We supply drives to a large maker of packaging machines, and every autumn they ask us for another 3 percent off. For their next line they want a servo motor with its drive built on, so that the cabinet shrinks and one cable runs from axis to axis. They will take 6,000 a year. Works cost has to come in under 380 euros, and we need somewhere left to save in later years.

It needs 2.5 N m at standstill, 7.5 N m peak and 3,000 rpm from a 600 V DC link, with 24 V for the electronics. It must know its angle to 20 bits over 4,096 turns after a power cut, and have two-channel safe torque off. The flange is IM B5, 96 square, with an 80 j6 spigot and four M6 screws on a 100 circle. The shaft end is plain, 19 k6 x 40, with an M6 centre thread, 48 above the flange's lower edge. Belts pull 490 N sideways at mid-shaft and up to 150 N along it, and bearings should last 20,000 hours at full speed. There is no holding brake yet, but they may ask for one. Axes sit side by side, so stay under 110 mm wide, 340 behind the flange and 140 above the shaft, with nothing below the flange. Keep it under 8 kg. The machines get hosed, so IP65, at 40 °C and without a fan. Two hybrid cables plug in from above, each hood held by two M4 screws 63 apart, and either may be left off. They also want an M12 socket for two 24 V inputs or outputs.

We have our own machining, grinding, winding, painting and board assembly. Our regular suppliers do castings of every sort, forgings, gears, sheet metal, pressings, profiles, plastics, rubber, sintered parts, springs and catalogue parts.

**Design reasoning**

Sizes are in mm. Lengths count from the flange face to the rear, heights from the flange's lower edge, so the shaft lies at 48.

**1. What the shaft load asks**

The belt's 490 N acts 20 ahead of the flange. With bearing centres at 19 and 157.5, the front bearing carries 490 x 177.5 / 138.5 = 628 N and the rear one 138 N. The thrust of 150 N adds to a 65 N spring preload. These loads size the bearings. The 7.5 N m peak sizes the magnets and the inverter.

**2. Where the drive goes**

The power board is 72 x 172. Lying behind the encoder, which ends near 203, it would reach 375 and break the 340 limit. Beside the motor it would break the 110 width, since the motor alone takes 96. It therefore lies on top, from 86 to 258.

The control board, 70 x 100, cannot follow it in line: 86 + 172 + 100 = 358. It stands upright behind the encoder. The drive housing becomes an L, with a tray over the motor and a leg down its back. The two cable sockets sit in the cover, so their plugs come in from above.

**3. A motor whose stack is its own wall**

A separate tube round the stator would take several millimetres from each side of the iron. I let the 60 long stack be the outer wall, clamped by four M5 x 80 bolts between a front ring and a rear shield. That removes a part, which helps the price, and puts the iron in the open air. The section is a cross of lobes 59 wide, which leaves the corners open for the M6 mounting screws.

Twelve teeth carry one coil each, facing eight poles. Four coils of 80 turns make 320 a phase. At 0.85 T and a winding factor of 0.866, flux linkage is 0.866 x 320 x 2 x 0.85 x 0.0255 x 0.060 / 4 = 0.18 Wb. That gives 1.5 N m per ampere rms:

- 2.5 N m takes 1.7 A, and 7.5 N m takes 5 A, or about 5.3 A once the iron begins to saturate, with crests of 7.5 A. The power module is rated 10 A.
- At 3,000 rpm the motor makes about 277 V between phases. A 600 V link can give 600 / 1.414 = 424 V. The winding's own drop at peak torque isn't worked out yet.

The rotor is 50 over its glass bandage in a bore of 51, an air gap of 0.5. The rotor shaft is the output, so there is no gearing.

**4. Bearings, shaft and seal**

The front bearing is a 6204. With both loads its equivalent load is 0.56 x 628 + 1.9 x 215 = 760 N, and a catalogue rating of 12.8 kN gives about 26,000 hours at 3,000 rpm. A 6004, rated 9.4 kN, would give about 10,500. A steel retainer holds its outer ring and a circlip its inner ring, so it takes thrust both ways. The rear 6202 slides in its bore against a wave spring, so the warm shaft can grow. An O-ring stops its outer ring creeping. Both have C3 clearance because their seats are tight.

The shaft is C45. At the circlip groove, 19 across, bending is 490 x 32 / 673 = 23 MPa. Four times that for the sharp groove, 92 MPa, stays under the 250 or so that C45 bears in rotating bending. C45 as supplied is soft for a seal lip, so the lip runs on a pressed-on sleeve of hardened bearing steel.

The front shield is longer than this version needs. That length is kept for a later brake, which is not laid out yet.

**5. Keeping winding heat out of the encoder**

The encoder is a bought unit, 40 x 24, held to the shaft by one M4 screw. A spring-steel arm stops its case turning but gives across the shaft. Its extruded aluminium housing touches neither hot neighbour directly: a PPS ring 1.8 thick parts it from the rear shield, and a polyamide spacer 6.5 to 8.1 thick parts it from the leg. Four M5 x 120 screws clamp the row through steel sleeves, so plastic and gaskets do not carry the clamp force.

Under the tray, bright aluminium sheet and 2.2 of air face the stack. The power module sits on a machined pad of the housing, over graphite foil.

**6. Closing a long box with few screws**

The cover has four M4 screws, the pairs 187.5 apart along the joint. Solid rubber would need more force than a cover can spread over that span. Closed-cell EPDM foam, 1.5 thick, closes to 1.0. Aluminium rings round the screws set the gap and carry earth to the rear plate. The cable sockets have their own gasket in the cover, so an open well lets nothing into the drive. The motor's own joints close metal to metal on sealant.

**7. Cables and boards**

Link, earth, 24 V, data and safe torque off enter one socket, and a connection board passes all but the data to the other. It fuses this drive's branch in both poles. Data ends at an isolated RS-422 port for each socket, and the processor passes it on. One safe-torque-off line blocks the gate signals and the other cuts the gate driver's 15 V. The boards are drawn bare but for their connectors and the power module: fuses, capacitors, ports and safety circuits aren't in the model yet and must be shown to fit. Motor and encoder leads end in plugs, so motor and drive are bolted together first and connected afterwards.

**8. How the pieces are made**

- *Three motor castings, drive housing, cover and rear plate:* die-cast A380, with bearing seats, registers and drive joints machined. Walls of 3 to 3.5 keep the mass down. Sand casting would want about 5; on the drive's three castings that adds 5 / 3.25 - 1 = 54 percent, over half a kilogram, and uses up most of the slack in the 8 kg. At 6,000 a year the dies cost less than milling from solid. They ask for draft, cored lobes and 0.5 stock on machined faces.
- *Encoder housing:* sawn from a 6063 extrusion, as its section is constant.
- *Stator and rotor sheets:* stamped and bonded, 120 in each stack.
- *Bearing retainer, balance discs, torque arm and heat barrier:* stamped; the retainer is then drilled and tapped.
- *Lead bush:* pressed in silicone.
- *Slot liners and wedges:* extruded PPSU, cut to length.
- *End insulators, ring, spacer and lids:* injection moulded.
- *Shaft and seal sleeve:* turned and ground.
- *Gaskets:* die-cut.
- *Bought:* bearings, seal, encoder, magnets, power module, connectors, springs and screws.

**9. Assembly and service**

1. Wind the stator, push in the wedges, solder the winding board and varnish.
2. Build the rotor. Press on the front bearing in its shield, then the circlip and seal sleeve, with the shaft's collar on a tube. The sleeve takes about 6.6 kN, so the rear bearing goes on after it and its balls see none of that force.
3. Bolt ring, stack and rear shield together, then guide in the rotor and tighten four M5 x 60 flange screws.
4. Fit the encoder, its housing and the spacer.
5. Set on the drive housing and screw it down at the leg, then at the nose.
6. Screw down module and power board, and only then solder the module's legs.
7. Fit the control board, cover, rear plate and lids.

The rear plate gives access to the control board. That board hides the upper two of the long housing screws, so it must come out before the drive can leave the motor.

**10. Check against the brief**

| Target | Verdict |
|---|---|
| 2.5 and 7.5 N m, 3,000 rpm, 600 V | Current and no-load voltage fit; winding heat and voltage at peak torque to be worked out, then tested hot |
| 20 bits, 4,096 turns | Met by the bought encoder |
| Flange and shaft end | Met: 96 square, 80 j6, M6 on 100; 19 k6 x 40, M6, at 48 |
| 490 N and 150 N, 20,000 h | Bearing fatigue met, 26,000 h; grease and seal lip to be tested |
| Under 110 wide | Met, 98 |
| Under 340 behind the flange | Met, 303.5 over the screw heads |
| Under 140 above the shaft | Met, 125 over the lids; a cable hood has 19 above its box, to be checked with its maker |
| Nothing below the flange | Met as drawn, but with no margin: motor body, encoder housing and leg all end level with it, so their tolerances must keep them from passing it |
| Under 8 kg | About 7 kg estimated; to be weighed |
| IP65; 40 °C without a fan | To be tested, once winding, module and encoder temperatures are calculated |
| Two-channel safe torque off | Two lines provided; circuits to be laid out, assessed to IEC 61800-5-2 and tested |
| Cables from above, M12 socket | Met: M4 threads 63 apart, a lid per well, two signal poles |
| Later brake | Length kept, fit not proven; brake and leads to be laid out before dies are cut |
| 380 euros | Not costed; stack as wall, cast shapes, cut profiles and catalogue parts serve it; parts and hours must be priced, and later savings named |

Weak spots:

- Continuous torque falls with speed. I estimate about 1.8 N m at 3,000 rpm, still to be tested.
- Earth reaches the rear shield through spring pins in the stack, so its resistance needs checking on every unit. This stays open: before release that shield needs its own lead, or the path proof to IEC 61800-5-1.
- RS-422 is simple but slow beside a 100 Mbit bus, and the cabinet's adapter must speak it. The buyer has yet to say if it will do.
- The module is soldered in, so a failed one means a new power board.

design.py (build123d, millimetres) builds the pieces and their assembly, and ends with product, the parts list, where each made piece names the folder of its shop programs. Its other words: bodies: what moves as one, the first standing still; joins: how the copies of a body hold; joints: a tree, each at 0 in the pose drawn; cables: drawn only; order: each copy with the way it comes from, and how far; show: about six seconds of the product at work; stands: false if it is held, hung or bolted down; mounted: what a wall, door or bench holds; in_place: wound, tied or threaded where it sits; carries: the load of its use; yearly: how many are made in a year; spec: the ratings, loads, sizes and flows of such a product; drives: what moves each axis; tools: tool points with their payload. Part 1 of 3:

FILE: design.py
"""Servo motor with integrated drive: shaft height 48, 2.5 N m, 3000 rpm, 600 V DC link, no brake."""

import math
from functools import cache

from build123d import *


# The shaft lies along Y and the flange face at Y = 0. Motor pieces are drawn about their own Z, with z = Y and y up.
SHAFT_HEIGHT = 48
MOTOR = Plane(origin=(0, 0, SHAFT_HEIGHT), x_dir=(-1, 0, 0), z_dir=(0, 1, 0)).location
DRAFT, CORE_DRAFT = 0.6, 1.2  # degrees, on the outside and on cores
STOCK = 0.5  # left on cast faces that are machined
CAST_R = 0.8  # at the floors of cored rooms
LEAD_IN = 0.5
CLEAR = {3: 3.4, 4: 4.5, 5: 5.5}  # clearance holes
TAP_DRILL = {3: 2.5, 4: 3.3, 5: 4.2, 6: 5.0, 12: 10.5, 16: 14.5}
PITCH = {3: 0.5, 4: 0.7, 5: 0.8, 6: 1.0, 12: 1.5, 16: 1.5}

# Flange: IM B5, spigot 80 j6, four holes for M6 on a circle of 100
HALF = SHAFT_HEIGHT
FLANGE_T, FLANGE_FLAT, FLANGE_CORNER = 9, 23, 42.8
SPIGOT_D, SPIGOT_H = 80, 3
MOUNT_CIRCLE, MOUNT_D, MOUNT_SEAT, MOUNT_SEAT_D = 100, 6.6, 6.5, 12.8  # each seat takes an ISO 7089 washer
RECESS_D, RECESS_FLOOR, SHIELD_WALL = 75, 9.5, 3.5
SEAL_D, SEAL_W, SEAL_HUB_D, SEAL_RIM_D = 42, 7, 50, 46
SEAL_RIM_Z, SEAL_HUB_Z = 2, 4
RETAINER_CIRCLE, RETAINER_ANGLE, RETAINER_SEAT = 54, 70, 6.5
TIE_OUT, TIE_SIDE = 41, 24  # place of a tie screw in its lobe
TIE_SINK_D, TIE_SINK = 10.4, 7
TIE_CORE_D = 7
BAY_OUT, TOP_BAY_OUT, BAY_HALF, BAY_SHIFT, BAY_FLOOR = 44.2, 43.2, 16.9, 0.7, 4.5  # the lobes are cored from inside, and leave a sealing land of 3

# Motor body: a cross of four lobes, with a cove at each mounting screw
LOBE, COVE_R, CORNER_R = 29.5, 7, 57
PANEL, PANEL_STEP = 18.5, 0.6  # the raised middle of each side
STRIP_DEPTH = 0.8  # the sunk strips of front ring and rear shield
PAD_TOP = 50.5
RING_Z, BOLT_SEAT, STACK_Z, REAR_Z = 53.5, 65, 75, 135
CORNER_Z, STRIP_Z, STEP_Z, SHIELD_END = 143.5, 156, 166, 175
TUBE_Z, TUBE_END = 178, 261
BORE_D = 83  # room for the end windings
REGISTER_D, REGISTER_L, REGISTER_DEPTH, REGISTER_PLAY = 78, 5, 12, 0.04  # the front ring centres the front shield
NOSE_BORE_D, NOSE_BORE_END, RING_BORE_D, RING_THREAD_END = 73, 56, 77.5, 66
RING_STEP, RING_STEP_L = 63.5, 2.5  # the bore widens in a cone, which stays over 3 clear of the coils' heads
BOLT_POCKET_R = 4.7
LEAD_Z = 64.3  # the motor's connector stands here, under the nose
CONNECTOR_D, CONNECTOR_H, CONNECTOR_THREAD_L, CONNECTOR_CUP_D, CONNECTOR_CUP_L, MOTOR_PLUG_H = 14, 14, 6, 11, 9, 12
MOTOR_EARTH_R, MOTOR_EARTH_ANGLE = 31.5, 165  # the earth screw in the front ring
PIN_D, PIN_L, PIN_AT = 3, 35, [(44, -12), (-44, 12)]  # each pair meets in the middle of the stack, and earths every sheet

# Bearings and shaft; shaft end 19 k6 x 40 with a DIN 332 D M6 centre hole
SHAFT_END_D, SHAFT_END_L = 19, 40
FRONT_BEARING, FRONT_BEARING_Z = (20, 47, 14, 28.6), 12  # 6204: bore, outside, width, inner ring
REAR_BEARING, REAR_BEARING_Z = (15, 35, 11, 21.4), 152  # 6202
FRONT_LIP_D, REAR_LIP_D = 39, 27
SEAT_GRIP, FLOAT_PLAY = 0.01, 0.02  # over nominal: shaft end k6 and bearing seats m5; rear bore G6
END_D, FRONT_SEAT_D, REAR_SEAT_D = SHAFT_END_D + SEAT_GRIP, FRONT_BEARING[0] + SEAT_GRIP, REAR_BEARING[0] + SEAT_GRIP
REAR_BORE_D = REAR_BEARING[1] + FLOAT_PLAY
RETAINER_Z = FRONT_BEARING_Z + FRONT_BEARING[2]
RETAINER_T, RETAINER_D, RETAINER_BORE, RETAINER_NIP = 4, 65, 40, 0.2  # the nip outlasts a bearing that is 0.12 narrow
WAVE_D, WAVE_BORE, WAVE_T, WAVE_H, WAVE_BITE = 34.6, 28, 0.4, 1.7, 0.3  # 2.8 high when free, 65 N as fitted
WAVE_SEAT = REAR_BEARING_Z + REAR_BEARING[2] + WAVE_H
ORING_CORD, GROOVE_D, GROOVE_W, GROOVE_Z = 1.5, 37.4, 2, 156.5  # an O-ring keeps the floating ring from creeping
REAR_WALL_Z, REAR_HUB_D, REAR_HUB_END = 147.5, 44, 168
CLIP_T, CLIP_GROOVE_D, CLIP_GROOVE_W = 1.2, 19, 1.3  # DIN 471
SLEEVE_D, SLEEVE_Z, SLEEVE_GRIP = 25, 0.5, 0.04
SLEEVE_L = FRONT_BEARING_Z - CLIP_T - SLEEVE_Z
SHOULDER_D, CORE_BORE, CORE_GRIP, COLLAR_D, COLLAR_L = 24.5, 25, 0.03, 29, 3  # the grip presses with 80 MPa, and stresses the sheets to 210
NECK_D, TAIL_D, STUB_D, STUB_Z, SHAFT_TAIL, RELIEF_W = 19, 12, 10, 173, 184, 0.5

# Active parts: 12 teeth, 8 poles
SHEET, TEETH, POLES = 0.5, 12, 8
STACK_L = REAR_Z - STACK_Z
SHEETS = round(STACK_L / SHEET)
STATOR_BORE, TOOTH_W, SLOT_TOP, SLOT_FLOOR, SLOT_MOUTH = 51, 6.5, 26.8, 37.6, 2.5
LINER_T, END_PLATE_T, END_FLANGE_H, END_FLANGE_T, END_PLATE_D = 0.55, 1.5, 7.2, 1.2, 81
CREEPAGE = 3.2  # liners, and a saddle on each tooth, stand so far out of the stack
LINER_L = STACK_L + 2 * CREEPAGE
COIL_FROM, COIL_TO, COIL_GAP, COIL_TAIL_D, COIL_TAIL_AT = 28.1, 36.9, 0.9, 0.8, (34, 4.5)  # two gaps are the winding needle's lane
HEAD_SQUASH = 0.95  # a coil's build over the saddle, against that in the slot
WEDGE_T, WEDGE_L = 0.8, 76
CORE_D, MAGNET_T, MAGNET_ARC, MAGNET_ROWS, MAGNET_SKEW = 43.4, 3, 36, 3, 5
CORE_HOLES, CORE_HOLE_D, CORE_HOLE_CIRCLE = 8, 4, 34
BANDAGE_T, DISC_T, DISC_D = 0.3, 1.5, 49
BOARD_T = 1.6
STAR_D, STAR_BORE = 75, 52.4
STAR_Z = STACK_Z - END_PLATE_T - END_FLANGE_H - BOARD_T
STAR_LEADS, STAR_LEAD_R = {"U": 75, "V": 105, "W": 45}, 34.3  # where the leads leave the winding board
SENSOR_R, SENSOR_L, SENSOR_W, SENSOR_H = 32.5, 7.5, 4, 2.4  # on the rear head of the lowest coil, far from all bare joints
SENSOR_WAY, SENSOR_WAY_D, LEAD_SLEEVE_T, LEAD_SLEEVE_L = (12, -30), 8, 0.5, 10  # its leads pass the rear shield here

# Encoder and its housing
ENCODER_D, ENCODER_L, ENCODER_HUB_D, ENCODER_FLOOR, ENCODER_SCREWS, ENCODER_CABLE, ENCODER_FEET = 40, 24, 14, 3, 15, 13, 1
ARM_T, ARM_BORE, ARM_REACH, ARM_EAR = 0.3, 16, 28, 7
ARM_BEAM, ARM_WEB, ARM_BAR, ARM_TAB = 0.8, 10.5, (17, 23), 3  # four beams each way join ears and feet to a stiff H
SENSOR_SOCKET = (10, -6)  # on the encoder's back: it sends the winding's temperature with the angle
ENCODER_Z = SHIELD_END + ARM_T
TUBE_WALL, PORT_D = 5, 12
PORT_SINK_D, PORT_SINK = 5.6, 10
PORTS = [(26, 26), (-26, 26), (35, -35), (-35, -35)]  # the four long housing screws
LIMITER_D, LIMITER_BORE, LIMITER_PLAY, LIMITER_STEP = 8, 5.3, 0.1, 1  # steel sleeves carry the screws' force past gaskets and insulators; the lower rear pair is a step longer
LEG_DRAFT = math.degrees(math.atan(LIMITER_STEP / (PORTS[0][1] - PORTS[2][1])))
COUPLER_L, COUPLER_WALL, COUPLER_RIM, COUPLER_FLANGE_T, COUPLER_Z = 14, 0.5, 1.5, 0.8, 267.6  # the encoder's lead ends in the rear spacer
GASKET_INSET, THIN_GASKET, THIN_GAP = 1.5, 0.8, 0.6
LIP_H, LIP_T, LIP_PLAY, SPACER_WEB, CABLE_WAY_D = 2.5, 2, 0.2, 2.5, 26

# Electronics housing and cover, drawn in the product's frame
WALL, COVER_WALL = 3.5, 3
GASKET, GAP = 1.5, 1  # closed-cell EPDM foam under cover and rear plate, free and squeezed
STOP_BORE, STOP_D, STOP_GRIP = 4.3, 7.9, 0.2  # a DIN 7603 ring round each of their screws sets the gap and seals the hole
NOSE_Y, NOSE_HALF, NOSE_BLEND, NOSE_WALL_Y = 36.5, 31.5, 3, 48
BOX_FRONT, BOX_EDGE_R = 74.5, 3
FLOOR_Z, SKIRT_Z, TUNNEL_HALF, SKIRT_R = SHAFT_HEIGHT + PAD_TOP, 79, 30.5, 4.5
LEG_Y, COVER_END, HOUSING_END, PLATE_END = 269, 283, 291, 299.5
LEG_FOOT = [(38, 0), (43, 2.5), (47.6, 17)]  # the trimmed lower corner
LEG_NOTCH_Y, LEG_NOTCH_Z, LEG_NOTCH_DEPTH = 275, 74.5, 1.5
SEAM_Z, SEAM_ANGLE = 115.5, 8.5  # the joint is level along the nose, then rises
SEAM = Plane(origin=(0, NOSE_WALL_Y, SEAM_Z)).rotated((SEAM_ANGLE, 0, 0))
SHOULDER_LINE = [(70, 140.5), (90, 144.2), (128, 149.4), (170, 152.3), (230, 154.4), (300, 155.2)]
CROWN_LINE = [(49.5, 150), (77, 152), (120, 154.7), (170, 156.5), (235, 157.6)]
CROWN_HALF, CROWN_END, CROWN_R = 37, 227, 1.4
SHOULDER_TOP, RIDGE_HALF, RIDGE_TOP = 155.1, 24, 158.5
CHEEK_T, CHEEK_LINE, BROW_R, BROW_Y = 3, [(36.6, 110), (41.8, 137)], 4, 51  # the cheeks' curved front, and the top of the wall between them
LEDGE_TOP, LEDGE_R = 120.6, 5
NOSE_SLOT, NOSE_SPLIT = 1.2, 115  # the nose screws' slots take up the tolerances of the motor's length; their core pins meet here
NOSE_SCREWS = [(side * 15.5, NOSE_Y + LEDGE_R) for side in (-1, 1)]
COVER_SCREWS = {(41.5, 80.5): 143.5, (41.5, 266): 155.5}  # place of a pair: height of its seat
PLATE_SCREWS = [(side * 40.5, z) for z in (25, 103, 145) for side in (-1, 1)]
BOSS_R, SMALL_BOSS_R, GASKET_EAR_R = 4, 3.5, 7
BRIDGE_Y, WINDOW_TOP, POCKET_Y = 276, 147, 273.5
TERMINAL_HALF, TERMINAL_Y, TERMINAL_L, TERMINAL_TOP = 33.5, 187, 75, 169
WELL_X, WELL_W, WELL_L, WELL_DEPTH, WELL_DRAFT = 17, 22, 54, 8.2, 1.5
COLLAR_Z, COLLAR_ROOM, COLLAR_GROOVE = 150, (26, 68), (2.8, 62, 10)  # each socket's flange seals on a collar under its well
HOOD_Y = 31.5  # a boss at each end of a well: M4 from above for the cable plug's hood, M3 from below for the socket
LID_W, LID_L, LID_T, LID_GAP = 33, 74, 2, 0.8
LID_GASKET, LID_POCKET = 3, 1.1  # soft foam, 35 kPa as fitted, sunk into the top of the box
LID_PAD_W, LID_PAD_L, LID_PAD_H = 20, 46, 1.2
HOOK_Y, HOOK_W, HOOK_T, HOOK_BARB, HOOK_RAMP, HOOK_NOSE = 15, 10, 1.2, 0.8, 70, 3.2
GUIDE_T, LID_SKIRT, LID_PLAY = 1.4, 7, 0.1
PLUG_Y, PLUG_SEAT, PLUG_D, PLUG_H, PLUG_L, PLUG_BOSS = 124, 156.3, 15, 4.5, 7, 8
IO_THREAD, IO_MATE, IO_INSERT_D, IO_FLANGE_D, IO_FLANGE_T = 16, 12, 8.4, 20, 3  # the plug caps an M12 socket, IEC 61076-2-101, of two inputs or outputs
PLUG_SEAL, PLUG_GAP = 1, 0.8  # its rubber ring, free and squeezed
DISH_Y, DISH_D, DISH_DEPTH = 272, 22, 1.2  # the round dish in the ridge
MARK_X, MARK_W, MARK_L, MARK_DEPTH = 8, 8, 5, 1  # the two notches in the rear plate's ridge
BUSH_D, BUSH_NECK, BUSH_BORE = 21, 18.6, 16

# Boards and what they carry
POWER_W, POWER_L, POWER_Y, POWER_Z = 72, 172, 172, 113.4
POWER_HOLES = [(side * 29, y) for y in (-80, -15, 80) for side in (-1, 1)]
MODULE_Y, MODULE_W, MODULE_L, MODULE_T, MODULE_Z, MODULE_HOLES, MODULE_ROWS = 198, 36, 23, 3.1, 107, 32, 29
FOIL_T, LEG_PROUD, ACCESS_D = 0.2, 1.2, 7
MODULE_SEAT = MODULE_Z + FOIL_T
BAND_Y, BAND_SLOT = 60.5, (12, 2)  # the barrier between link and low voltage, and its slot under the gate supply
CONTROL_W, CONTROL_H, CONTROL_Y, CONTROL_Z = 70, 100, 281, 72
CONTROL_HOLES = [(side * 30, y) for y in (-42, 18) for side in (-1, 1)]
CONTROL_SLOT = (0, -23, 22, 14)
LINK_W, LINK_L, LINK_SHIFT, LINK_Z = 62, 94, -4, 141.4  # its fuses stay 4 under the cover
LINK_HOLES = [(side * WELL_X, y) for y in (-HOOD_Y, HOOD_Y) for side in (-1, 1)]
HYBRID_W, HYBRID_L, HYBRID_H = 16, 48, 22
HYBRID_FLANGE_W, HYBRID_FLANGE_L, HYBRID_FLANGE_T, HYBRID_FOOT_D = 31, 76, 2.5, 6.4
HYBRID_POWER = [(0, -18), (0, -9), (0, 0)]  # link plus, link minus, earth
HYBRID_SIGNAL = [(x, y) for y in (9, 13, 17, 21) for x in (-2.5, 2.5)]
EARTH_AT, NOSE_EARTH_AT, EARTH_Z, COVER_EARTH_AT, COVER_EARTH_Z, EARTH_BOSS_R = (24, 265), (-19, 65), 110.8, (26, 108), 138.5, 4.3
EARTH_PADS = [(-26.5, 0), (26.5, 0)]  # of the leads to housing and cover
HEADERS = {  # poles, pitch, height, depth, plug's reach
    "Power": (3, 7.62, 8.6, 12, 8), "Gate": (20, 1.5, 5, 7, 3), "Supply": (12, 2, 5, 7, 3), "Data": (8, 2, 5, 7, 3), "IO": (4, 1.5, 5, 7, 3), "Sensor": (2, 1.5, 4, 7, 3)}
PLUG_GRIP = 0.04
# What the poles carry, in the order of the product's x
DATA_LINES = ["TX_P", "TX_N", "RX_P", "RX_N"]
SUPPLY_NETS = [*[f"IN_{line}" for line in DATA_LINES], *[f"OUT_{line}" for line in DATA_LINES], "STO_A", "STO_B", "GND", "+24V"]
GATE_NETS = ["+15V_GATE", "GND", "V_P", "V_N", *[f"PWM_{phase}{side}" for side in "HL" for phase in "UVW"], "+3V3", "FAULT", *[f"{name}_{pole}" for name in ("T", "IU", "IV", "IW") for pole in "PN"]]
IO_NETS = ["IO_24V", "IO_1", "GND", "IO_2"]
# Sockets by board: kind, x and y of the pin row, and the turn of a mouth that faces -y
POWER_SOCKETS = {"motor": ("Power", 0, -66, 0), "link": ("Power", 0, -23, 180), "gate": ("Gate", 9, 77, 180)}
CONTROL_SOCKETS = {"gate": ("Gate", -9, 42, 180), "supply": ("Supply", 21, 42, 180), "io": ("IO", -30, 42, 180), "encoder": ("Data", 0, 2, 0)}
LINK_SOCKETS = {"link": ("Power", 0, -32, 180), "supply": ("Supply", 0, 33, 180)}

UP = (Align.CENTER, Align.CENTER, Align.MIN)
DOWN = (Align.CENTER, Align.CENTER, Align.MAX)
SIDE = Plane.YZ  # sketches of side views: (y, z)
REAR = Plane(origin=(0, 0, 0), x_dir=(-1, 0, 0), z_dir=(0, 1, 0))  # views from behind: (-x, z)


def slope(angle):
    return math.tan(math.radians(angle))


def polar(radius, angle):
    return radius * math.cos(math.radians(angle)), radius * math.sin(math.radians(angle))


def pinwheel(x, y):
    return [(x, y), (-y, x), (-x, -y), (y, -x)]


def seam_z(y):
    return SEAM_Z + (y - NOSE_WALL_Y) * slope(SEAM_ANGLE)


FLANGE_SCREWS = pinwheel(TIE_OUT, -TIE_SIDE)
STATOR_BOLTS = pinwheel(TIE_OUT, TIE_SIDE)
RETAINER_SCREWS = pinwheel(*polar(RETAINER_CIRCLE / 2, RETAINER_ANGLE))
MOUNT_HOLES = pinwheel(*polar(MOUNT_CIRCLE / 2, 45))
MOTOR_EARTH_AT = polar(MOTOR_EARTH_R, MOTOR_EARTH_ANGLE)
PIN_DEPTH = PIN_L - STACK_L / 2 + 0.5
ARM_SCREWS = [(side * ARM_REACH, 0) for side in (-1, 1)]
COVER_SEATS = [(side * x, y, z) for (x, y), z in COVER_SCREWS.items() for side in (-1, 1)]
MODULE_SCREWS = [(side * MODULE_HOLES / 2, MODULE_Y) for side in (-1, 1)]
POWER_SCREWS = [(x, POWER_Y + y) for x, y in POWER_HOLES]
CONTROL_SCREWS = [(x, CONTROL_Z + y) for x, y in CONTROL_HOLES]
LINK_SCREWS = [(x, TERMINAL_Y + y) for x, y in LINK_HOLES]

# Drilled holes of each casting: (mouth, direction, diameter, depth, tapped depth or 0)
X, Y, Z = Vector(1, 0, 0), Vector(0, 1, 0), Vector(0, 0, 1)
FRONT_SHIELD_HOLES = [
    *[((x, y, 0), Z, MOUNT_D, FLANGE_T + 1, 0) for x, y in MOUNT_HOLES],
    *[((x, y, TIE_SINK), Z, CLEAR[5], 5, 0) for x, y in FLANGE_SCREWS],
    *[((x, y, RETAINER_SEAT), Z, CLEAR[3], RETAINER_Z - RETAINER_SEAT + 1, 0) for x, y in RETAINER_SCREWS],
    *[((x, PAD_TOP, z), -Y, 5, 10.6, 9.4) for x, z in NOSE_SCREWS],  # through the pad: ribs for blind holes would be too thick to cast
]
FRONT_RING_HOLES = [
    *[((x, y, RING_Z), Z, 5, RING_THREAD_END - RING_Z + 3.5, RING_THREAD_END - RING_Z + 2) for x, y in FLANGE_SCREWS],
    *[((x, y, STACK_Z), -Z, CLEAR[5], STACK_Z - BOLT_SEAT + 1, 0) for x, y in STATOR_BOLTS],
    *[((x, y, STACK_Z), -Z, PIN_D, PIN_DEPTH, 0) for x, y in PIN_AT],
    ((0, HALF, LEAD_Z), -Y, 12, 15, 13),
    ((*MOTOR_EARTH_AT, RING_Z - REGISTER_L), Z, 4, 11, 9.5),
]
REAR_SHIELD_HOLES = [
    *[((x, y, REAR_Z), Z, 5, 13, 11.4) for x, y in STATOR_BOLTS],
    *[((x, y, REAR_Z), Z, PIN_D, PIN_DEPTH, 0) for x, y in PIN_AT],
    ((*SENSOR_WAY, REAR_WALL_Z), Z, SENSOR_WAY_D, SHIELD_WALL + 1, 0),
    *[((x, y, SHIELD_END - PORT_SINK), -Z, 5, 14.2, 12.8) for x, y in PORTS],
    *[((x, y, SHIELD_END), -Z, 3, 9, 7) for x, y in ARM_SCREWS],
]
HOUSING_HOLES = [
    *[((x, y, seam_z(y)), -Z, 4, 13, 10.5) for x, y, _ in COVER_SEATS],
    *[((x, y, POWER_Z), -Z, 3, 7.5, 5.5) for x, y in POWER_SCREWS],
    *[((x, y, MODULE_Z), -Z, 3, 6.6, 5.7) for x, y in MODULE_SCREWS],
    *[((x, y, EARTH_Z), -Z, 4, 8.8, 7.6) for x, y in (EARTH_AT, NOSE_EARTH_AT)],
    *[((x, HOUSING_END, z), -Y, 4, 11, 9) for x, z in PLATE_SCREWS],
    *[((x, CONTROL_Y, z), -Y, 3, 7.5, 5.5) for x, z in CONTROL_SCREWS],
    *[((x, POCKET_Y, SHAFT_HEIGHT + z), -Y, CLEAR[5], 6, 0) for x, z in PORTS],
]
COVER_HOLES = [
    *[((x, y, z), -Z, CLEAR[4], z - seam_z(y) + 1, 0) for x, y, z in COVER_SEATS],
    *[((x, y, COLLAR_Z), Z, 3, 7, 6.2) for x, y in LINK_SCREWS],
    *[((x, y, TERMINAL_TOP - LID_POCKET), -Z, 4, 7.6, 6.5) for x, y in LINK_SCREWS],
    ((*COVER_EARTH_AT, COVER_EARTH_Z), Z, 4, 8.8, 7.6),
    ((0, PLUG_Y, PLUG_SEAT), -Z, IO_THREAD, PLUG_BOSS + 5, PLUG_BOSS + 3),
]


def drafted(sketch, start, end, angle=DRAFT, plane=Plane.XY, tip_r=0):
    """The sketch at start, drawn to end along the plane's normal and narrowing by the draft angle; tip_r rounds its far edges."""
    solids = []
    for face in sketch.faces():
        solid = Solid.extrude_taper(face if face.normal_at().Z > 0 else -face, (0, 0, abs(end - start)), angle)
        if tip_r:
            solid = solid.fillet(tip_r, solid.faces().sort_by(Axis.Z)[-1].edges())
        solids.append((solid if end > start else solid.mirror(Plane.XY)).moved(plane.location * Pos(0, 0, start)))
    return solids


def posts(places, radius, start, end, angle=CORE_DRAFT, plane=Plane.XY):
    """Round bosses or core pins: of that radius at their tip, end, and thicker by the draft at their root, start."""
    cone = Solid.make_cone(radius + abs(end - start) * slope(angle), radius, abs(end - start))
    return [cone.moved(plane.location * Pos(x, y, start) * Rot(0 if end > start else 180, 0, 0)) for x, y in places]


def pins(places, drill, start, end, plane=Plane.XY):
    """Core pins that leave a skin for a drill of that size."""
    return posts(places, drill / 2 - 0.2 - abs(end - start) * slope(CORE_DRAFT), start, end, plane=plane)


def drilled(holes):
    """What drill and tap take out; a thread is plain at its major diameter."""
    cuts = []
    for mouth, way, d, depth, tapped in holes:
        r = (TAP_DRILL[d] if tapped else d) / 2
        thread = [(d / 2, -1), (d / 2, tapped), (r, tapped)] if tapped else [(r, -1)]
        cuts.append(turned([(0, -1), *thread, (r, depth), (0, depth + r * slope(31))]).moved(Plane(origin=mouth, z_dir=way).location))
    return cuts


def turned(profile):
    """A solid of revolution about Z from its (radius, z) corners."""
    return Solid.revolve(Face(Wire.make_polygon([(r, 0, z) for r, z in profile])), 360, Axis.Z)


def block(x0, x1, y0, y1, z0, z1):
    return Solid.make_box(x1 - x0, y1 - y0, z1 - z0, Plane(origin=(x0, y0, z0)))


# ---------------------------------------------------------------- motor outlines

@cache
def flange_outline():
    with BuildSketch() as outline:
        with BuildLine():
            for k in range(4):
                a, b, c, d = (Vector(p).rotate(Axis.Z, 90 * k) for p in [(HALF, -FLANGE_FLAT), (HALF, FLANGE_FLAT), (FLANGE_CORNER, FLANGE_CORNER), (FLANGE_FLAT, HALF)])
                Line(a, b)
                TangentArc(b, c, tangent=Y.rotate(Axis.Z, 90 * k))
                TangentArc(d, c, tangent=X.rotate(Axis.Z, 90 * k))
        make_face()
        fillet([v for v in outline.vertices() if abs(abs(v.X) - abs(v.Y)) < 0.01], 4)
    return outline.sketch


@cache
def body_outline(side=HALF, top=None, corner_r=0, inset=0):
    """The cross of four lobes. corner_r fills the two lower coves out to that radius."""
    side, top, lobe = side - inset, (top or side) - inset, LOBE - inset
    with BuildSketch() as outline:
        Rectangle(2 * side, 2 * lobe)
        with Locations((0, -side)):
            Rectangle(2 * lobe, side + top, align=(Align.CENTER, Align.MIN))
        fillet([v for v in outline.vertices() if abs(abs(v.X) - lobe) + abs(abs(v.Y) - lobe) < 0.01], COVE_R + inset)
        if corner_r:
            with BuildSketch(mode=Mode.PRIVATE) as lower:
                Rectangle(2 * side, side, align=(Align.CENTER, Align.MAX))
                Circle(corner_r - inset, mode=Mode.INTERSECT)
            add(lower.sketch)
        tips = [v for v in outline.vertices() if abs(max(abs(v.X), abs(v.Y)) - (top if v.Y > lobe + 0.01 else side)) + abs(min(abs(v.X), abs(v.Y)) - lobe) < 0.01]
        fillet(tips, 1.2)
    return outline.sketch


@cache
def tube_room(inset=TUBE_WALL, port_d=PORT_D):
    """The inside of the encoder housing, round its four screw ports."""
    with BuildSketch() as room:
        add(body_outline(corner_r=CORNER_R, inset=inset))
        with Locations(*PORTS):
            Circle(port_d / 2, mode=Mode.SUBTRACT)
        fillet([v for v in room.vertices() if min(math.dist((v.X, v.Y), p) for p in PORTS) < port_d / 2 + 0.01], 1.5)
    return room.sketch


def strips(sides, start, end, spill=0):
    """The shallow sunk strips on the sides, by their turn from +x, open at start; spill runs each on into a pocket beside it."""
    with BuildSketch() as strip:
        for turn in sides:
            with PolarLocations(HALF - STRIP_DEPTH + 3, 1, turn):
                with Locations((0, spill / 2)):
                    Rectangle(6, 2 * PANEL + spill)
    return drafted(strip.sketch, start, end, CORE_DRAFT)


# ---------------------------------------------------------------- shields

def bays(inset=0.0, inside_d=0):
    """What is cored out of the four lobes, outside a circle."""
    with BuildSketch() as cored:
        for turn, out in [(0, BAY_OUT), (90, TOP_BAY_OUT), (180, BAY_OUT), (270, BAY_OUT)]:
            with PolarLocations(out - inset - 6, 1, turn), Locations((0, -BAY_SHIFT)):
                RectangleRounded(12, 2 * (BAY_HALF - inset), 2)
        if inside_d:
            Circle(inside_d / 2, mode=Mode.SUBTRACT)
            fillet([v for v in cored.vertices() if abs(math.hypot(v.X, v.Y) - inside_d / 2) < 0.01], 1)
    return cored.sketch


def lobe_cores():
    """Drop-shaped cores in the four lobe corners that have no flange screw."""
    with BuildSketch(mode=Mode.PRIVATE) as drop:
        with BuildLine():
            head, tail = CenterArc((41.2, 23.2), 4, 206, 255), CenterArc((36.4, 25.7), 1.5, 101, 105)
            Line(head @ 1, tail @ 0)
            Line(tail @ 1, head @ 0)
        make_face()
    with BuildSketch() as cores:
        with PolarLocations(0, 4):
            add(drop.sketch)
    return cores.sketch


def mount_seats():
    """The way of each mounting screw and its washer, down its cove to a seat in the flange."""
    return posts(MOUNT_HOLES, MOUNT_SEAT_D / 2, RING_Z + 1, MOUNT_SEAT, DRAFT)


@cache
def front_shield_casting():
    floor = RECESS_FLOOR + SHIELD_WALL
    with BuildPart() as shield:
        add(drafted(flange_outline(), FLANGE_T, -STOCK, 1))
        add(drafted(body_outline(HALF - PANEL_STEP, PAD_TOP + 2 * STOCK), FLANGE_T, RING_Z + STOCK))
        with BuildSketch(mode=Mode.PRIVATE) as panels:
            with Locations(*pinwheel(HALF - 2, 0)[::2]):
                Rectangle(4, 2 * PANEL)
            with Locations((0, 2 - HALF)):
                Rectangle(2 * PANEL, 4)
        add(drafted(panels.sketch, FLANGE_T, RING_Z + STOCK))
        add(posts([(0, 0)], SPIGOT_D / 2 + STOCK, -STOCK, -SPIGOT_H - STOCK))
        # the recess round the seal, and the room round the bearing's hub
        add(turned([(0, -4), (RECESS_D / 2, -4), (RECESS_D / 2 - 0.8, RECESS_FLOOR - 1), (RECESS_D / 2 - 1.8, RECESS_FLOOR), (SEAL_HUB_D / 2 + 0.3, RECESS_FLOOR),
                    (SEAL_HUB_D / 2, SEAL_HUB_Z), (SEAL_RIM_D / 2 + 0.1, SEAL_HUB_Z), (SEAL_RIM_D / 2, SEAL_RIM_Z), (0, SEAL_RIM_Z)]), mode=Mode.SUBTRACT)
        hub_r, hub_end = RETAINER_CIRCLE / 2 + 0.5, RETAINER_Z + STOCK
        add(turned([(0, RING_Z + 1), (REGISTER_D / 2 - STOCK, RING_Z + 1), (REGISTER_D / 2 - 1.3, floor + 1.5), (REGISTER_D / 2 - 2.8, floor), (hub_r + 2, floor),
                    (hub_r + 0.5, floor + 1.5), (hub_r, hub_end), (0, hub_end)]), mode=Mode.SUBTRACT)
        add(drafted(bays(), RING_Z + 1, floor, 0.8), mode=Mode.SUBTRACT)
        add(drafted(bays(0.8, RECESS_D + 3.6), floor, BAY_FLOOR, 2, tip_r=0.6), mode=Mode.SUBTRACT)
        add(mount_seats(), mode=Mode.SUBTRACT)
        add(pins(MOUNT_HOLES, MOUNT_D, -STOCK, MOUNT_SEAT), mode=Mode.SUBTRACT)
        seal_r, seat_r, lip_r = SEAL_D / 2 - STOCK, FRONT_BEARING[1] / 2 - STOCK, FRONT_LIP_D / 2 - STOCK
        add(turned([(0, 0), (seal_r, 0), (seal_r - 0.3, RECESS_FLOOR - STOCK), (lip_r, RECESS_FLOOR - STOCK), (lip_r - 0.1, FRONT_BEARING_Z + STOCK),
                    (seat_r - 0.3, FRONT_BEARING_Z + STOCK), (seat_r, hub_end + 1), (0, hub_end + 1)]), mode=Mode.SUBTRACT)
        # bosses and ribs of the retainer screws
        add(posts(RETAINER_SCREWS, SMALL_BOSS_R, floor - 1, hub_end))
        add(posts(RETAINER_SCREWS, SMALL_BOSS_R + 0.3, RECESS_FLOOR + 1, RETAINER_SEAT))
        with BuildSketch(mode=Mode.PRIVATE) as ribs:
            with PolarLocations(RETAINER_CIRCLE / 2 + 6.5, 4, RETAINER_ANGLE):
                Rectangle(9, 4)
        add(drafted(ribs.sketch, RECESS_FLOOR + 0.5, RECESS_FLOOR - 1.5, 10))
        add(posts(RETAINER_SCREWS, 3.1, SEAL_RIM_Z, RETAINER_SEAT, 2), mode=Mode.SUBTRACT)
        add(posts(FLANGE_SCREWS, TIE_SINK_D / 2 - 0.2, -1, TIE_SINK, 1.5), mode=Mode.SUBTRACT)
        add(posts(FLANGE_SCREWS, TIE_CORE_D / 2 - 0.6, RING_Z + 1, FLANGE_T + 2, 0.8), mode=Mode.SUBTRACT)
        add(drafted(lobe_cores(), RING_Z + 1, BAY_FLOOR, 0.8), mode=Mode.SUBTRACT)
    return shield.part


def make_front_shield():
    spigot, seal, seat, lip, register = SPIGOT_D / 2, SEAL_D / 2, FRONT_BEARING[1] / 2, FRONT_LIP_D / 2, REGISTER_D / 2
    hub_end = RETAINER_Z - RETAINER_NIP
    with BuildPart() as shield:
        add(front_shield_casting())
        add(turned([(0, -5), (70, -5), (70, 0), (spigot, 0), (spigot, LEAD_IN - SPIGOT_H), (spigot - LEAD_IN, -SPIGOT_H), (seal + LEAD_IN, -SPIGOT_H),
                    (seal + LEAD_IN, SEAL_RIM_Z), (seal, SEAL_RIM_Z + LEAD_IN), (seal, RECESS_FLOOR), (lip, RECESS_FLOOR), (lip, FRONT_BEARING_Z),
                    (seat, FRONT_BEARING_Z), (seat, hub_end - LEAD_IN), (seat + LEAD_IN, hub_end), (34, hub_end), (34, RING_Z - REGISTER_DEPTH),
                    (register, RING_Z - REGISTER_DEPTH), (register, RING_Z - 1.2), (register + LEAD_IN, RING_Z), (70, RING_Z), (70, RING_Z + 2), (0, RING_Z + 2)]), mode=Mode.SUBTRACT)
        add(block(-HALF, HALF, PAD_TOP, PAD_TOP + 3, 0, STACK_Z), mode=Mode.SUBTRACT)  # the pad that carries the nose
        add(drilled(FRONT_SHIELD_HOLES), mode=Mode.SUBTRACT)
    return shield.part


@cache
def front_ring_casting():
    start, end, nose = RING_Z - STOCK, STACK_Z + STOCK, RING_Z - REGISTER_L - STOCK
    with BuildPart() as ring:
        add(drafted(body_outline(), end, start))
        add(posts([(0, 0)], REGISTER_D / 2 + STOCK, start, nose))
        add(turned([(0, NOSE_BORE_END), (RING_BORE_D / 2 - 1.2, NOSE_BORE_END), (RING_BORE_D / 2 - 0.2, NOSE_BORE_END + 1), (RING_BORE_D / 2, RING_STEP),
                    (BORE_D / 2 - 0.2, RING_STEP + RING_STEP_L), (BORE_D / 2, end), (0, end)]), mode=Mode.SUBTRACT)
        with BuildSketch(mode=Mode.PRIVATE) as mouth:  # round the boss of the earth screw
            Circle(NOSE_BORE_D / 2)
            with PolarLocations(MOTOR_EARTH_R + 5, 1, MOTOR_EARTH_ANGLE):
                SlotCenterToCenter(10, 2 * EARTH_BOSS_R, mode=Mode.SUBTRACT)
            fillet([v for v in mouth.vertices() if math.hypot(v.X, v.Y) > NOSE_BORE_D / 2 - 0.01 and v.X < 0], 1.5)
        add(drafted(mouth.sketch, NOSE_BORE_END, nose, CORE_DRAFT), mode=Mode.SUBTRACT)
        add(strips((0, 180, 270), start, BOLT_SEAT, 3), mode=Mode.SUBTRACT)
        with BuildSketch(mode=Mode.PRIVATE) as pocket:  # for the head of a stator bolt
            with Locations((TIE_OUT - BOLT_POCKET_R, TIE_SIDE - BOLT_POCKET_R)):
                RectangleRounded(20, 20, BOLT_POCKET_R, align=Align.MIN)
        with PolarLocations(0, 4):
            add(drafted(pocket.sketch, start, BOLT_SEAT, CORE_DRAFT), mode=Mode.SUBTRACT)
        with BuildSketch(mode=Mode.PRIVATE) as lightening:
            with PolarLocations(BAY_OUT - 2, 4), GridLocations(0, 26, 1, 2):
                RectangleRounded(4, 6, 1.5)
        add(drafted(lightening.sketch, start, BOLT_SEAT - 1, 1.5), mode=Mode.SUBTRACT)
        add(pins(FLANGE_SCREWS, TAP_DRILL[5], start, RING_THREAD_END) + posts(FLANGE_SCREWS, TIE_CORE_D / 2 - 0.2, end, RING_THREAD_END), mode=Mode.SUBTRACT)
        add(pins(STATOR_BOLTS, CLEAR[5], end, BOLT_SEAT), mode=Mode.SUBTRACT)
    return ring.part


def make_front_ring():
    """Its faces meet front shield and stack metal to metal, on flange sealant."""
    register, nose = (REGISTER_D - REGISTER_PLAY) / 2, RING_Z - REGISTER_L
    with BuildPart() as ring:
        add(front_ring_casting())
        add(turned([(0, nose - 2), (70, nose - 2), (70, RING_Z), (register, RING_Z), (register, nose + LEAD_IN), (register - LEAD_IN, nose), (0, nose)]), mode=Mode.SUBTRACT)
        add(block(-60, 60, -60, 60, STACK_Z, STACK_Z + 2), mode=Mode.SUBTRACT)
        add(drilled(FRONT_RING_HOLES), mode=Mode.SUBTRACT)
    return ring.part


@cache
def rear_shield_casting():
    start, end, floor = REAR_Z - STOCK, SHIELD_END + STOCK, REAR_WALL_Z + SHIELD_WALL
    with BuildPart() as shield:
        add(drafted(body_outline(), end, start))
        with BuildSketch(mode=Mode.PRIVATE) as corners:
            with Locations((0, -LOBE + 4)):
                Rectangle(2 * HALF - 0.6, HALF - LOBE + 3.7, align=(Align.CENTER, Align.MAX))
            Circle(CORNER_R - 1.2, mode=Mode.INTERSECT)
        add(drafted(corners.sketch, STEP_Z, CORNER_Z))
        add(drafted(body_outline(corner_r=CORNER_R), end, STEP_Z))
        add(strips((0, 180), end, STRIP_Z), mode=Mode.SUBTRACT)
        add(posts([(0, 0)], BORE_D / 2 - 0.3, start, REAR_WALL_Z), mode=Mode.SUBTRACT)
        add(drafted(tube_room(), end, floor, CORE_DRAFT, tip_r=CAST_R), mode=Mode.SUBTRACT)
        add(posts([(0, 0)], REAR_HUB_D / 2, floor, REAR_HUB_END, 2))
        add(posts(ARM_SCREWS, SMALL_BOSS_R, floor, end))
        with BuildSketch(mode=Mode.PRIVATE) as ribs:
            with PolarLocations(33, 4):
                Rectangle(25, 3.6)
        add(drafted(ribs.sketch, floor, REAR_HUB_END - 6, 2))
        add(posts(FLANGE_SCREWS, TIE_CORE_D / 2, start, REAR_WALL_Z) + pins(STATOR_BOLTS, TAP_DRILL[5], start, REAR_WALL_Z), mode=Mode.SUBTRACT)
        with BuildSketch(mode=Mode.PRIVATE) as lightening:
            with PolarLocations(0, 4):
                with Locations((40, 10.5)):
                    RectangleRounded(9, 14, 2)
        add(drafted(lightening.sketch, start, REAR_WALL_Z, 2.5), mode=Mode.SUBTRACT)
        add(posts(PORTS, PORT_SINK_D / 2, end, SHIELD_END - PORT_SINK) + pins(PORTS, TAP_DRILL[5], SHIELD_END - PORT_SINK, floor + 1), mode=Mode.SUBTRACT)
        seat_r, lip_r = REAR_BEARING[1] / 2 - STOCK, REAR_LIP_D / 2 - STOCK
        add(turned([(0, start), (seat_r + 0.2, start), (seat_r - 0.3, WAVE_SEAT - STOCK), (lip_r, WAVE_SEAT - STOCK), (lip_r - 0.2, end), (0, end)]), mode=Mode.SUBTRACT)
    return shield.part


def make_rear_shield():
    seat, lip = REAR_BORE_D / 2, REAR_LIP_D / 2
    with BuildPart() as shield:
        add(rear_shield_casting())
        add(turned([(0, REAR_Z - 2), (70, REAR_Z - 2), (70, REAR_Z), (seat + 1, REAR_Z), (seat + 1, REAR_WALL_Z), (seat, REAR_WALL_Z + 1), (seat, GROOVE_Z), (GROOVE_D / 2, GROOVE_Z),
                    (GROOVE_D / 2, GROOVE_Z + GROOVE_W), (seat, GROOVE_Z + GROOVE_W), (seat, WAVE_SEAT), (lip, WAVE_SEAT), (lip, SHIELD_END), (70, SHIELD_END), (70, SHIELD_END + 2), (0, SHIELD_END + 2)]), mode=Mode.SUBTRACT)
        add(drilled(REAR_SHIELD_HOLES), mode=Mode.SUBTRACT)
    return shield.part


def make_bearing_retainer():
    with BuildPart() as retainer:
        with BuildSketch():
            Circle(RETAINER_D / 2)
            Circle(RETAINER_BORE / 2, mode=Mode.SUBTRACT)
            with Locations(*RETAINER_SCREWS):
                Circle(3 / 2, mode=Mode.SUBTRACT)
        extrude(amount=RETAINER_T)
    return retainer.part


# ---------------------------------------------------------------- stator

HALF_SLOT = 180 / TEETH


def slot_corners(inset=0.0, mouth=SLOT_MOUTH):
    """One half of the slot beside the tooth on +x, from its mouth to the middle of its floor."""
    top, floor, flank = SLOT_TOP + inset, SLOT_FLOOR - inset, TOOTH_W / 2 + inset
    return [(top, top * slope(HALF_SLOT) - mouth / 2), (top, flank), (floor, flank), (floor, floor * slope(HALF_SLOT))]


def both_halves(corners):
    """Those corners, followed by their mirror image about the middle of the slot."""
    far = [Vector(x, -y).rotate(Axis.Z, 2 * HALF_SLOT) for x, y in corners[-2::-1]]
    return [*corners, *[(p.X, p.Y) for p in far]]


def slot_outline():
    corners = slot_corners()
    inward = polar(-4, HALF_SLOT)
    return both_halves([(corners[0][0] + inward[0], corners[0][1] + inward[1]), *corners])


@cache
def slots():
    with BuildSketch() as pattern:
        with PolarLocations(0, TEETH):
            Polygon(*slot_outline(), align=None)
    return pattern.sketch


def make_stator_lamination():
    with BuildPart() as lamination:
        with BuildSketch():
            add(body_outline())
            Circle(STATOR_BORE / 2, mode=Mode.SUBTRACT)
            add(slots(), mode=Mode.SUBTRACT)
            with Locations(*STATOR_BOLTS):
                Circle(CLEAR[5] / 2, mode=Mode.SUBTRACT)
            with Locations(*PIN_AT):
                Circle(PIN_D / 2, mode=Mode.SUBTRACT)
        extrude(amount=SHEET)
    return lamination.part


def liner_outline():
    return both_halves(slot_corners(0.02, SLOT_MOUTH + 0.4)) + both_halves(slot_corners(LINER_T, SLOT_MOUTH + 0.6))[::-1]


def make_slot_liner():
    with BuildPart() as liner:
        with BuildSketch():
            Polygon(*liner_outline(), align=None)
        extrude(amount=LINER_L)
    return liner.part


def wedge_outline():
    """A T: its wings lie under the liner's lips, and its web between the two coils of the slot."""
    under, over, flank, floor = SLOT_TOP + LINER_T + 0.02, COIL_FROM - 0.02, TOOTH_W / 2 + LINER_T + 0.05, SLOT_FLOOR - LINER_T - 0.05
    middle = lambda x, off=0: (x, x * slope(HALF_SLOT) - off)
    return both_halves([middle(under), (under, flank), (over, flank), middle(over, WEDGE_T / 2), middle(floor, WEDGE_T / 2), middle(floor)])[:-1]


def make_slot_wedge():
    """Shuts a slot, and parts its two phases up to the tops of their heads."""
    with BuildPart() as wedge:
        with BuildSketch():
            Polygon(*wedge_outline(), align=None)
        extrude(amount=WEDGE_L, dir=Z)
    return wedge.part


def make_end_insulator():
    top = END_PLATE_T + END_FLANGE_H
    with BuildPart() as insulator:
        with BuildSketch():
            Circle(END_PLATE_D / 2)
            Circle(STATOR_BORE / 2 + 0.3, mode=Mode.SUBTRACT)
            add(slots(), mode=Mode.SUBTRACT)
        extrude(amount=END_PLATE_T)
        outer = END_PLATE_D / 2
        add(turned([(outer, END_PLATE_T), (outer - 0.1, top), (outer - END_FLANGE_T, top), (outer - END_FLANGE_T - 0.1, END_PLATE_T)]))
        with BuildSketch(mode=Mode.PRIVATE) as guards:  # keep each coil's head out of the bore
            with PolarLocations(COIL_FROM - 0.8, TEETH):
                Rectangle(END_FLANGE_T + 0.2, TOOTH_W)
        add(drafted(guards.sketch, END_PLATE_T, top, 1))
        with BuildSketch(mode=Mode.PRIVATE) as saddles:
            with PolarLocations((COIL_FROM + SLOT_FLOOR) / 2 - 0.4, TEETH):
                Rectangle(SLOT_FLOOR - COIL_FROM + 0.8, TOOTH_W)
        add(drafted(saddles.sketch, END_PLATE_T, CREEPAGE, 1))
    return insulator.part


def coil_build(radius):
    return radius * slope(HALF_SLOT) - COIL_GAP - TOOTH_W / 2 - LINER_T


def make_coil():
    """80 turns of 0.56 enamelled wire round the tooth on +x, with its two tinned tails."""
    inner, length = TOOTH_W / 2 + LINER_T, LINER_L
    with BuildPart() as coil:
        for radius in (COIL_FROM, COIL_TO):
            build = coil_build(radius)
            with BuildSketch(Plane.YZ.offset(radius)):
                RectangleRounded(2 * (inner + build), length + 2 * build * HEAD_SQUASH, build)
        loft()
        with Locations(*[(COIL_TAIL_AT[0], side * COIL_TAIL_AT[1], -length / 2) for side in (-1, 1)]):
            Cylinder(COIL_TAIL_D / 2, STACK_Z - CREEPAGE - STAR_Z + 0.5, align=DOWN)
        Box(2 * HALF, 2 * inner, length, mode=Mode.SUBTRACT)
    return coil.part


def coil_tails():
    """Start and end of each coil's wire, coil by coil."""
    return [[Vector(COIL_TAIL_AT[0], side * COIL_TAIL_AT[1]).rotate(Axis.Z, 2 * HALF_SLOT * k) for side in (-1, 1)] for k in range(TEETH)]


def make_winding_board():
    """Joins the coils in star."""
    with BuildPart() as board:
        with BuildSketch():
            Circle(STAR_D / 2)
            Circle(STAR_BORE / 2, mode=Mode.SUBTRACT)
            with Locations(*[tail for pair in coil_tails() for tail in pair]):
                Circle(COIL_TAIL_D / 2 + 0.05, mode=Mode.SUBTRACT)
        extrude(amount=BOARD_T)
    return board.part


def make_winding_sensor():
    """Pt1000, sold in two sleeves and with its own double-insulated leads."""
    with BuildPart() as sensor:
        Box(SENSOR_L, SENSOR_W, SENSOR_H, align=UP)
        fillet(sensor.edges().filter_by(Axis.Z), 0.5)
    return sensor.part

# ---------------------------------------------------------------- rotor

def shaft_profile():
    """(radius, z) from the tip to the tail."""
    end, seat, shoulder, core, collar = END_D / 2, FRONT_SEAT_D / 2, SHOULDER_D / 2, (CORE_BORE + CORE_GRIP) / 2, COLLAR_D / 2
    neck, rear, tail, stub = NECK_D / 2, REAR_SEAT_D / 2, TAIL_D / 2, STUB_D / 2 - 0.01
    core_z, collar_z, rear_end = STACK_Z - DISC_T - 2, REAR_Z + DISC_T, REAR_BEARING_Z + REAR_BEARING[2] + 1
    groove = [(seat, FRONT_BEARING_Z - CLIP_GROOVE_W), (CLIP_GROOVE_D / 2, FRONT_BEARING_Z - CLIP_GROOVE_W), (CLIP_GROOVE_D / 2, FRONT_BEARING_Z), (seat, FRONT_BEARING_Z)]
    return [(end - 1, -SHAFT_END_L), (end, 1 - SHAFT_END_L), (end, 0), (seat, LEAD_IN), *groove, (seat, RETAINER_Z), (shoulder, RETAINER_Z), (shoulder, core_z), (core, core_z + 1.5),
            (core, collar_z - RELIEF_W), (core - 0.3, collar_z - RELIEF_W), (core - 0.3, collar_z), (collar, collar_z), (collar, collar_z + COLLAR_L), (neck, collar_z + COLLAR_L), (neck, REAR_BEARING_Z), (rear, REAR_BEARING_Z), (rear, rear_end - LEAD_IN),
            (rear - LEAD_IN, rear_end), (tail, rear_end), (tail, STUB_Z - 1), (stub, STUB_Z), (stub, SHAFT_TAIL - LEAD_IN), (stub - LEAD_IN, SHAFT_TAIL)]


SHAFT_HOLES = [((0, 0, -SHAFT_END_L), Z, 6, 21, 16), ((0, 0, SHAFT_TAIL), -Z, 4, 14, 11)]
CENTRE_D = {6: 9, 4: 5.6}  # 60 degree centres


def make_shaft():
    with BuildPart() as shaft:
        with BuildSketch(Plane.XZ):
            Polygon((0, -SHAFT_END_L), *shaft_profile(), (0, SHAFT_TAIL), align=None)
        revolve(axis=Axis.Z)
        add(drilled(SHAFT_HOLES), mode=Mode.SUBTRACT)
        for mouth, way, d, *_ in SHAFT_HOLES:
            with Locations(Plane(origin=mouth, z_dir=way)):
                Cone(CENTRE_D[d] / 2, 0, CENTRE_D[d] / 2 / slope(30), align=UP, mode=Mode.SUBTRACT)
    return shaft.part


def make_seal_sleeve():
    with BuildPart() as sleeve:
        with BuildSketch():
            Circle(SLEEVE_D / 2)
            Circle((FRONT_SEAT_D - SLEEVE_GRIP) / 2, mode=Mode.SUBTRACT)
        extrude(amount=SLEEVE_L)
        chamfer(sleeve.edges().filter_by(GeomType.CIRCLE), LEAD_IN)
    return sleeve.part


def make_rotor_lamination():
    with BuildPart() as lamination:
        with BuildSketch():
            Circle(CORE_D / 2)
            Circle(CORE_BORE / 2, mode=Mode.SUBTRACT)
            with PolarLocations(CORE_HOLE_CIRCLE / 2, CORE_HOLES):
                Circle(CORE_HOLE_D / 2, mode=Mode.SUBTRACT)
        extrude(amount=SHEET)
    return lamination.part


def make_balance_disc():
    """Closes the magnets in; balancing putty goes in its holes."""
    with BuildPart() as disc:
        with BuildSketch():
            Circle(DISC_D / 2)
            Circle(CORE_BORE / 2, mode=Mode.SUBTRACT)
            with PolarLocations((DISC_D + CORE_BORE) / 4, CORE_HOLES):
                Circle(CORE_HOLE_D / 2, mode=Mode.SUBTRACT)
        extrude(amount=DISC_T)
    return disc.part


def make_magnet():
    with BuildPart() as magnet:
        with BuildSketch(Plane.XZ):
            with Locations((CORE_D / 2 + 0.02, 0)):
                Rectangle(MAGNET_T - 0.02, STACK_L / MAGNET_ROWS, align=Align.MIN)
        revolve(axis=Axis.Z, revolution_arc=MAGNET_ARC)
    return magnet.part


def make_bandage():
    with BuildPart() as bandage:
        with BuildSketch():
            Circle(CORE_D / 2 + MAGNET_T + BANDAGE_T)
            Circle(CORE_D / 2 + MAGNET_T, mode=Mode.SUBTRACT)
        extrude(amount=STACK_L)
    return bandage.part


# ---------------------------------------------------------------- encoder end

def make_torque_arm():
    """A flat flexure: it gives along the shaft and, with under 80 N/mm, both ways across it, and is stiff only in turning."""
    inner, outer = ARM_BAR
    with BuildPart() as arm:
        with BuildSketch() as flat:
            Rectangle(2 * outer, 2 * ARM_WEB)
            with GridLocations(inner + outer, 0, 2, 1):
                Rectangle(outer - inner, 2 * (ENCODER_SCREWS + ARM_TAB))
            with GridLocations(inner + ARM_REACH + ARM_TAB / 2, 2 * ENCODER_SCREWS + ARM_TAB, 2, 2):
                Rectangle(ARM_REACH + ARM_TAB / 2 - inner, ARM_TAB)
            with GridLocations(2 * ARM_REACH, 0, 2, 1):
                Rectangle(ARM_BEAM, 2 * ENCODER_SCREWS)
            with GridLocations(0, 2 * ENCODER_SCREWS, 1, 2):
                Rectangle(2 * inner, ARM_BEAM)
            with Locations(*ARM_SCREWS, (0, ENCODER_SCREWS), (0, -ENCODER_SCREWS)):
                Rectangle(ARM_EAR, ARM_EAR)
            fillet(flat.vertices(), 0.5)
            Circle(ARM_BORE / 2, mode=Mode.SUBTRACT)
            with Locations(*ARM_SCREWS, (0, ENCODER_SCREWS), (0, -ENCODER_SCREWS)):
                Circle(CLEAR[3] / 2, mode=Mode.SUBTRACT)
        extrude(amount=ARM_T)
    return arm.part


def make_encoder_case():
    """Stands on two feet, so that the torque arm can flex both ways."""
    with BuildPart() as case:
        with Locations((0, 0, ENCODER_FEET)):
            Cylinder(ENCODER_D / 2, ENCODER_L - ENCODER_FEET, align=UP)
        chamfer(case.edges().sort_by(Axis.Z)[-1], 1.5)
        Cylinder(ENCODER_HUB_D / 2 + 0.05, ENCODER_L, align=UP, mode=Mode.SUBTRACT)
        with Locations((0, ENCODER_SCREWS), (0, -ENCODER_SCREWS)):
            Cylinder(SMALL_BOSS_R, ENCODER_FEET, align=UP)
            Cylinder(3 / 2, 7, align=UP, mode=Mode.SUBTRACT)
        with Locations((0, -ENCODER_CABLE, ENCODER_L)):
            Cylinder(3, 4, align=UP)
        with Locations((*SENSOR_SOCKET, ENCODER_L)):
            add(header("Sensor"))
    return case.part


def make_encoder_hub():
    floor = SHAFT_TAIL - ENCODER_Z
    with BuildPart() as hub:
        add(turned([(STUB_D / 2 + 0.3, -1), (ENCODER_HUB_D / 2, -1), (ENCODER_HUB_D / 2, ENCODER_L), (4.5, ENCODER_L), (4.5, floor + ENCODER_FLOOR), (CLEAR[4] / 2, floor + ENCODER_FLOOR),
                    (CLEAR[4] / 2, floor), (STUB_D / 2, floor), (STUB_D / 2, -0.7)]))
    return hub.part


@cache
def tube_section():
    with BuildSketch() as section:
        add(body_outline(corner_r=CORNER_R))
        add(tube_room(), mode=Mode.SUBTRACT)
        with Locations(*PORTS):
            Circle(CLEAR[5] / 2 + 0.25, mode=Mode.SUBTRACT)
    return section.sketch


def make_encoder_housing():
    with BuildPart() as tube:
        extrude(tube_section(), TUBE_END - TUBE_Z, dir=Z)
    return tube.part


@cache
def joint_face(wall, port_d, hole_d):
    """The band that gaskets and insulators cover at each end of the encoder housing."""
    with BuildSketch() as band:
        add(body_outline(corner_r=CORNER_R, inset=GASKET_INSET))
        add(tube_room(wall, port_d), mode=Mode.SUBTRACT)
        with Locations(*PORTS):
            Circle(hole_d / 2, mode=Mode.SUBTRACT)
    return band.sketch


def make_tube_gasket():
    """Clings to the four sleeves, and is squeezed a quarter when the housing screws bear on them."""
    with BuildPart() as gasket:
        extrude(joint_face(TUBE_WALL, PORT_D, LIMITER_D - STOP_GRIP), THIN_GASKET, dir=Z)
    return gasket.part


def pilot_lips():
    """Six lips that centre an insulator in the encoder housing."""
    with BuildSketch() as lips:
        for turn in (0, 180, 270):
            for side in (-1, 1):
                with Locations(Rot(0, 0, turn) * Pos(HALF - TUBE_WALL - LIP_PLAY - LIP_T / 2, side * 10)):
                    RectangleRounded(LIP_T, 12, 0.6)
    return lips.sketch


INSULATOR_T = TUBE_Z - SHIELD_END - 2 * THIN_GAP
INSULATOR_WALL = TUBE_WALL + LIP_PLAY + LIP_T + 0.3


def make_insulating_ring():
    """Keeps the winding's heat from the encoder housing."""
    with BuildPart() as ring:
        extrude(joint_face(INSULATOR_WALL, PORT_D + 1, LIMITER_D + LIMITER_PLAY), INSULATOR_T, dir=Z)
        add(drafted(pilot_lips(), INSULATOR_T, INSULATOR_T + LIP_H, 4))
        add(drafted(pilot_lips(), 0, -LIP_H, 4))
    return ring.part


# The leg's front face leans by its draft; the spacer and its gasket lean with it.
LEG_FACE = Plane(origin=(0, SKIRT_Z - SHAFT_HEIGHT, LEG_Y)).rotated((-LEG_DRAFT, 0, 0))
SPACER_Z = TUBE_END + THIN_GAP


def coupler_size(grow=0.0):
    return header_width("Data") + 2 * (COUPLER_WALL + grow), HEADERS["Data"][2] + 2 * (COUPLER_WALL + grow)


def coupler_pocket():
    """Sinks the coupler's flange below the spacer's rear face."""
    with BuildSketch() as pocket:
        RectangleRounded(*coupler_size(COUPLER_RIM + 0.8), 1)
    return drafted(pocket.sketch, LEG_Y + 2, COUPLER_Z, 5)


def make_rear_spacer():
    """The thermal break between encoder housing and electronics housing."""
    length = LEG_Y - TUBE_END
    with BuildPart() as spacer:
        add(drafted(body_outline(corner_r=CORNER_R, inset=GASKET_INSET), SPACER_Z, LEG_Y + 2))
        split(bisect_by=LEG_FACE.offset(-THIN_GAP), keep=Keep.BOTTOM)
        add(drafted(tube_room(), SPACER_Z, TUBE_END + length - SPACER_WEB - 0.3, 1), mode=Mode.SUBTRACT)
        with BuildSketch(mode=Mode.PRIVATE) as feet:
            for turn in (0, 180, 270):
                for side in (-1, 1):
                    with Locations(Rot(0, 0, turn) * Pos(HALF - TUBE_WALL - LIP_PLAY - LIP_T / 2 + 0.5, side * 10)):
                        Rectangle(LIP_T + 1.4, 12.4)
        add(drafted(feet.sketch, TUBE_END + length - SPACER_WEB, SPACER_Z, 1))
        add(drafted(pilot_lips(), SPACER_Z, SPACER_Z - LIP_H, 4))
        add(posts(PORTS, (LIMITER_D + LIMITER_PLAY) / 2, SPACER_Z, LEG_Y + 2, DRAFT), mode=Mode.SUBTRACT)
        add(coupler_pocket(), mode=Mode.SUBTRACT)
        with BuildSketch(Plane.XY.offset(SPACER_Z)):
            Rectangle(*coupler_size(LIMITER_PLAY))
        extrude(amount=length + 2, mode=Mode.SUBTRACT)
    return spacer.part


# ---------------------------------------------------------------- electronics housing

TOP = 160  # the housing's draft starts here, and the cover's at the nose's joint
HOUSING_GROW = (TOP - SKIRT_Z) * slope(DRAFT)
COVER_GROW = 0.75


@cache
def plan(grow=0.0, end=HOUSING_END + 9, nose_y=NOSE_Y, half=HALF, nose=True):
    """The outline from above, grown by grow at the front and sides; the rear stays at end."""
    with BuildSketch() as outline:
        with Locations((0, BOX_FRONT - grow)):
            Rectangle(2 * (half + grow), end - BOX_FRONT + grow, align=(Align.CENTER, Align.MIN))
        if nose:
            with Locations((0, nose_y - grow)):
                Rectangle(2 * (NOSE_HALF + grow), BOX_FRONT - nose_y, align=(Align.CENTER, Align.MIN))
        front = [v for v in outline.vertices() if v.Y < BOX_FRONT + 10]
        inside = [v for v in front if nose and abs(v.X) < NOSE_HALF + 1.5 and v.Y > nose_y + 10]
        fillet([v for v in front if v not in inside], min(max(BOX_EDGE_R + grow, 2), half - NOSE_HALF - NOSE_BLEND - 0.2))
        if inside:
            fillet([v for v in outline.vertices() if any(math.dist(tuple(v), tuple(w)) < 0.01 for w in inside)], NOSE_BLEND)
    return outline.sketch


def side_view(corners, half=60):
    """A prism across the product from its (y, z) corners."""
    return Solid.extrude(Face(Wire.make_polygon([(-half, y, z) for y, z in corners])), (2 * half, 0, 0))
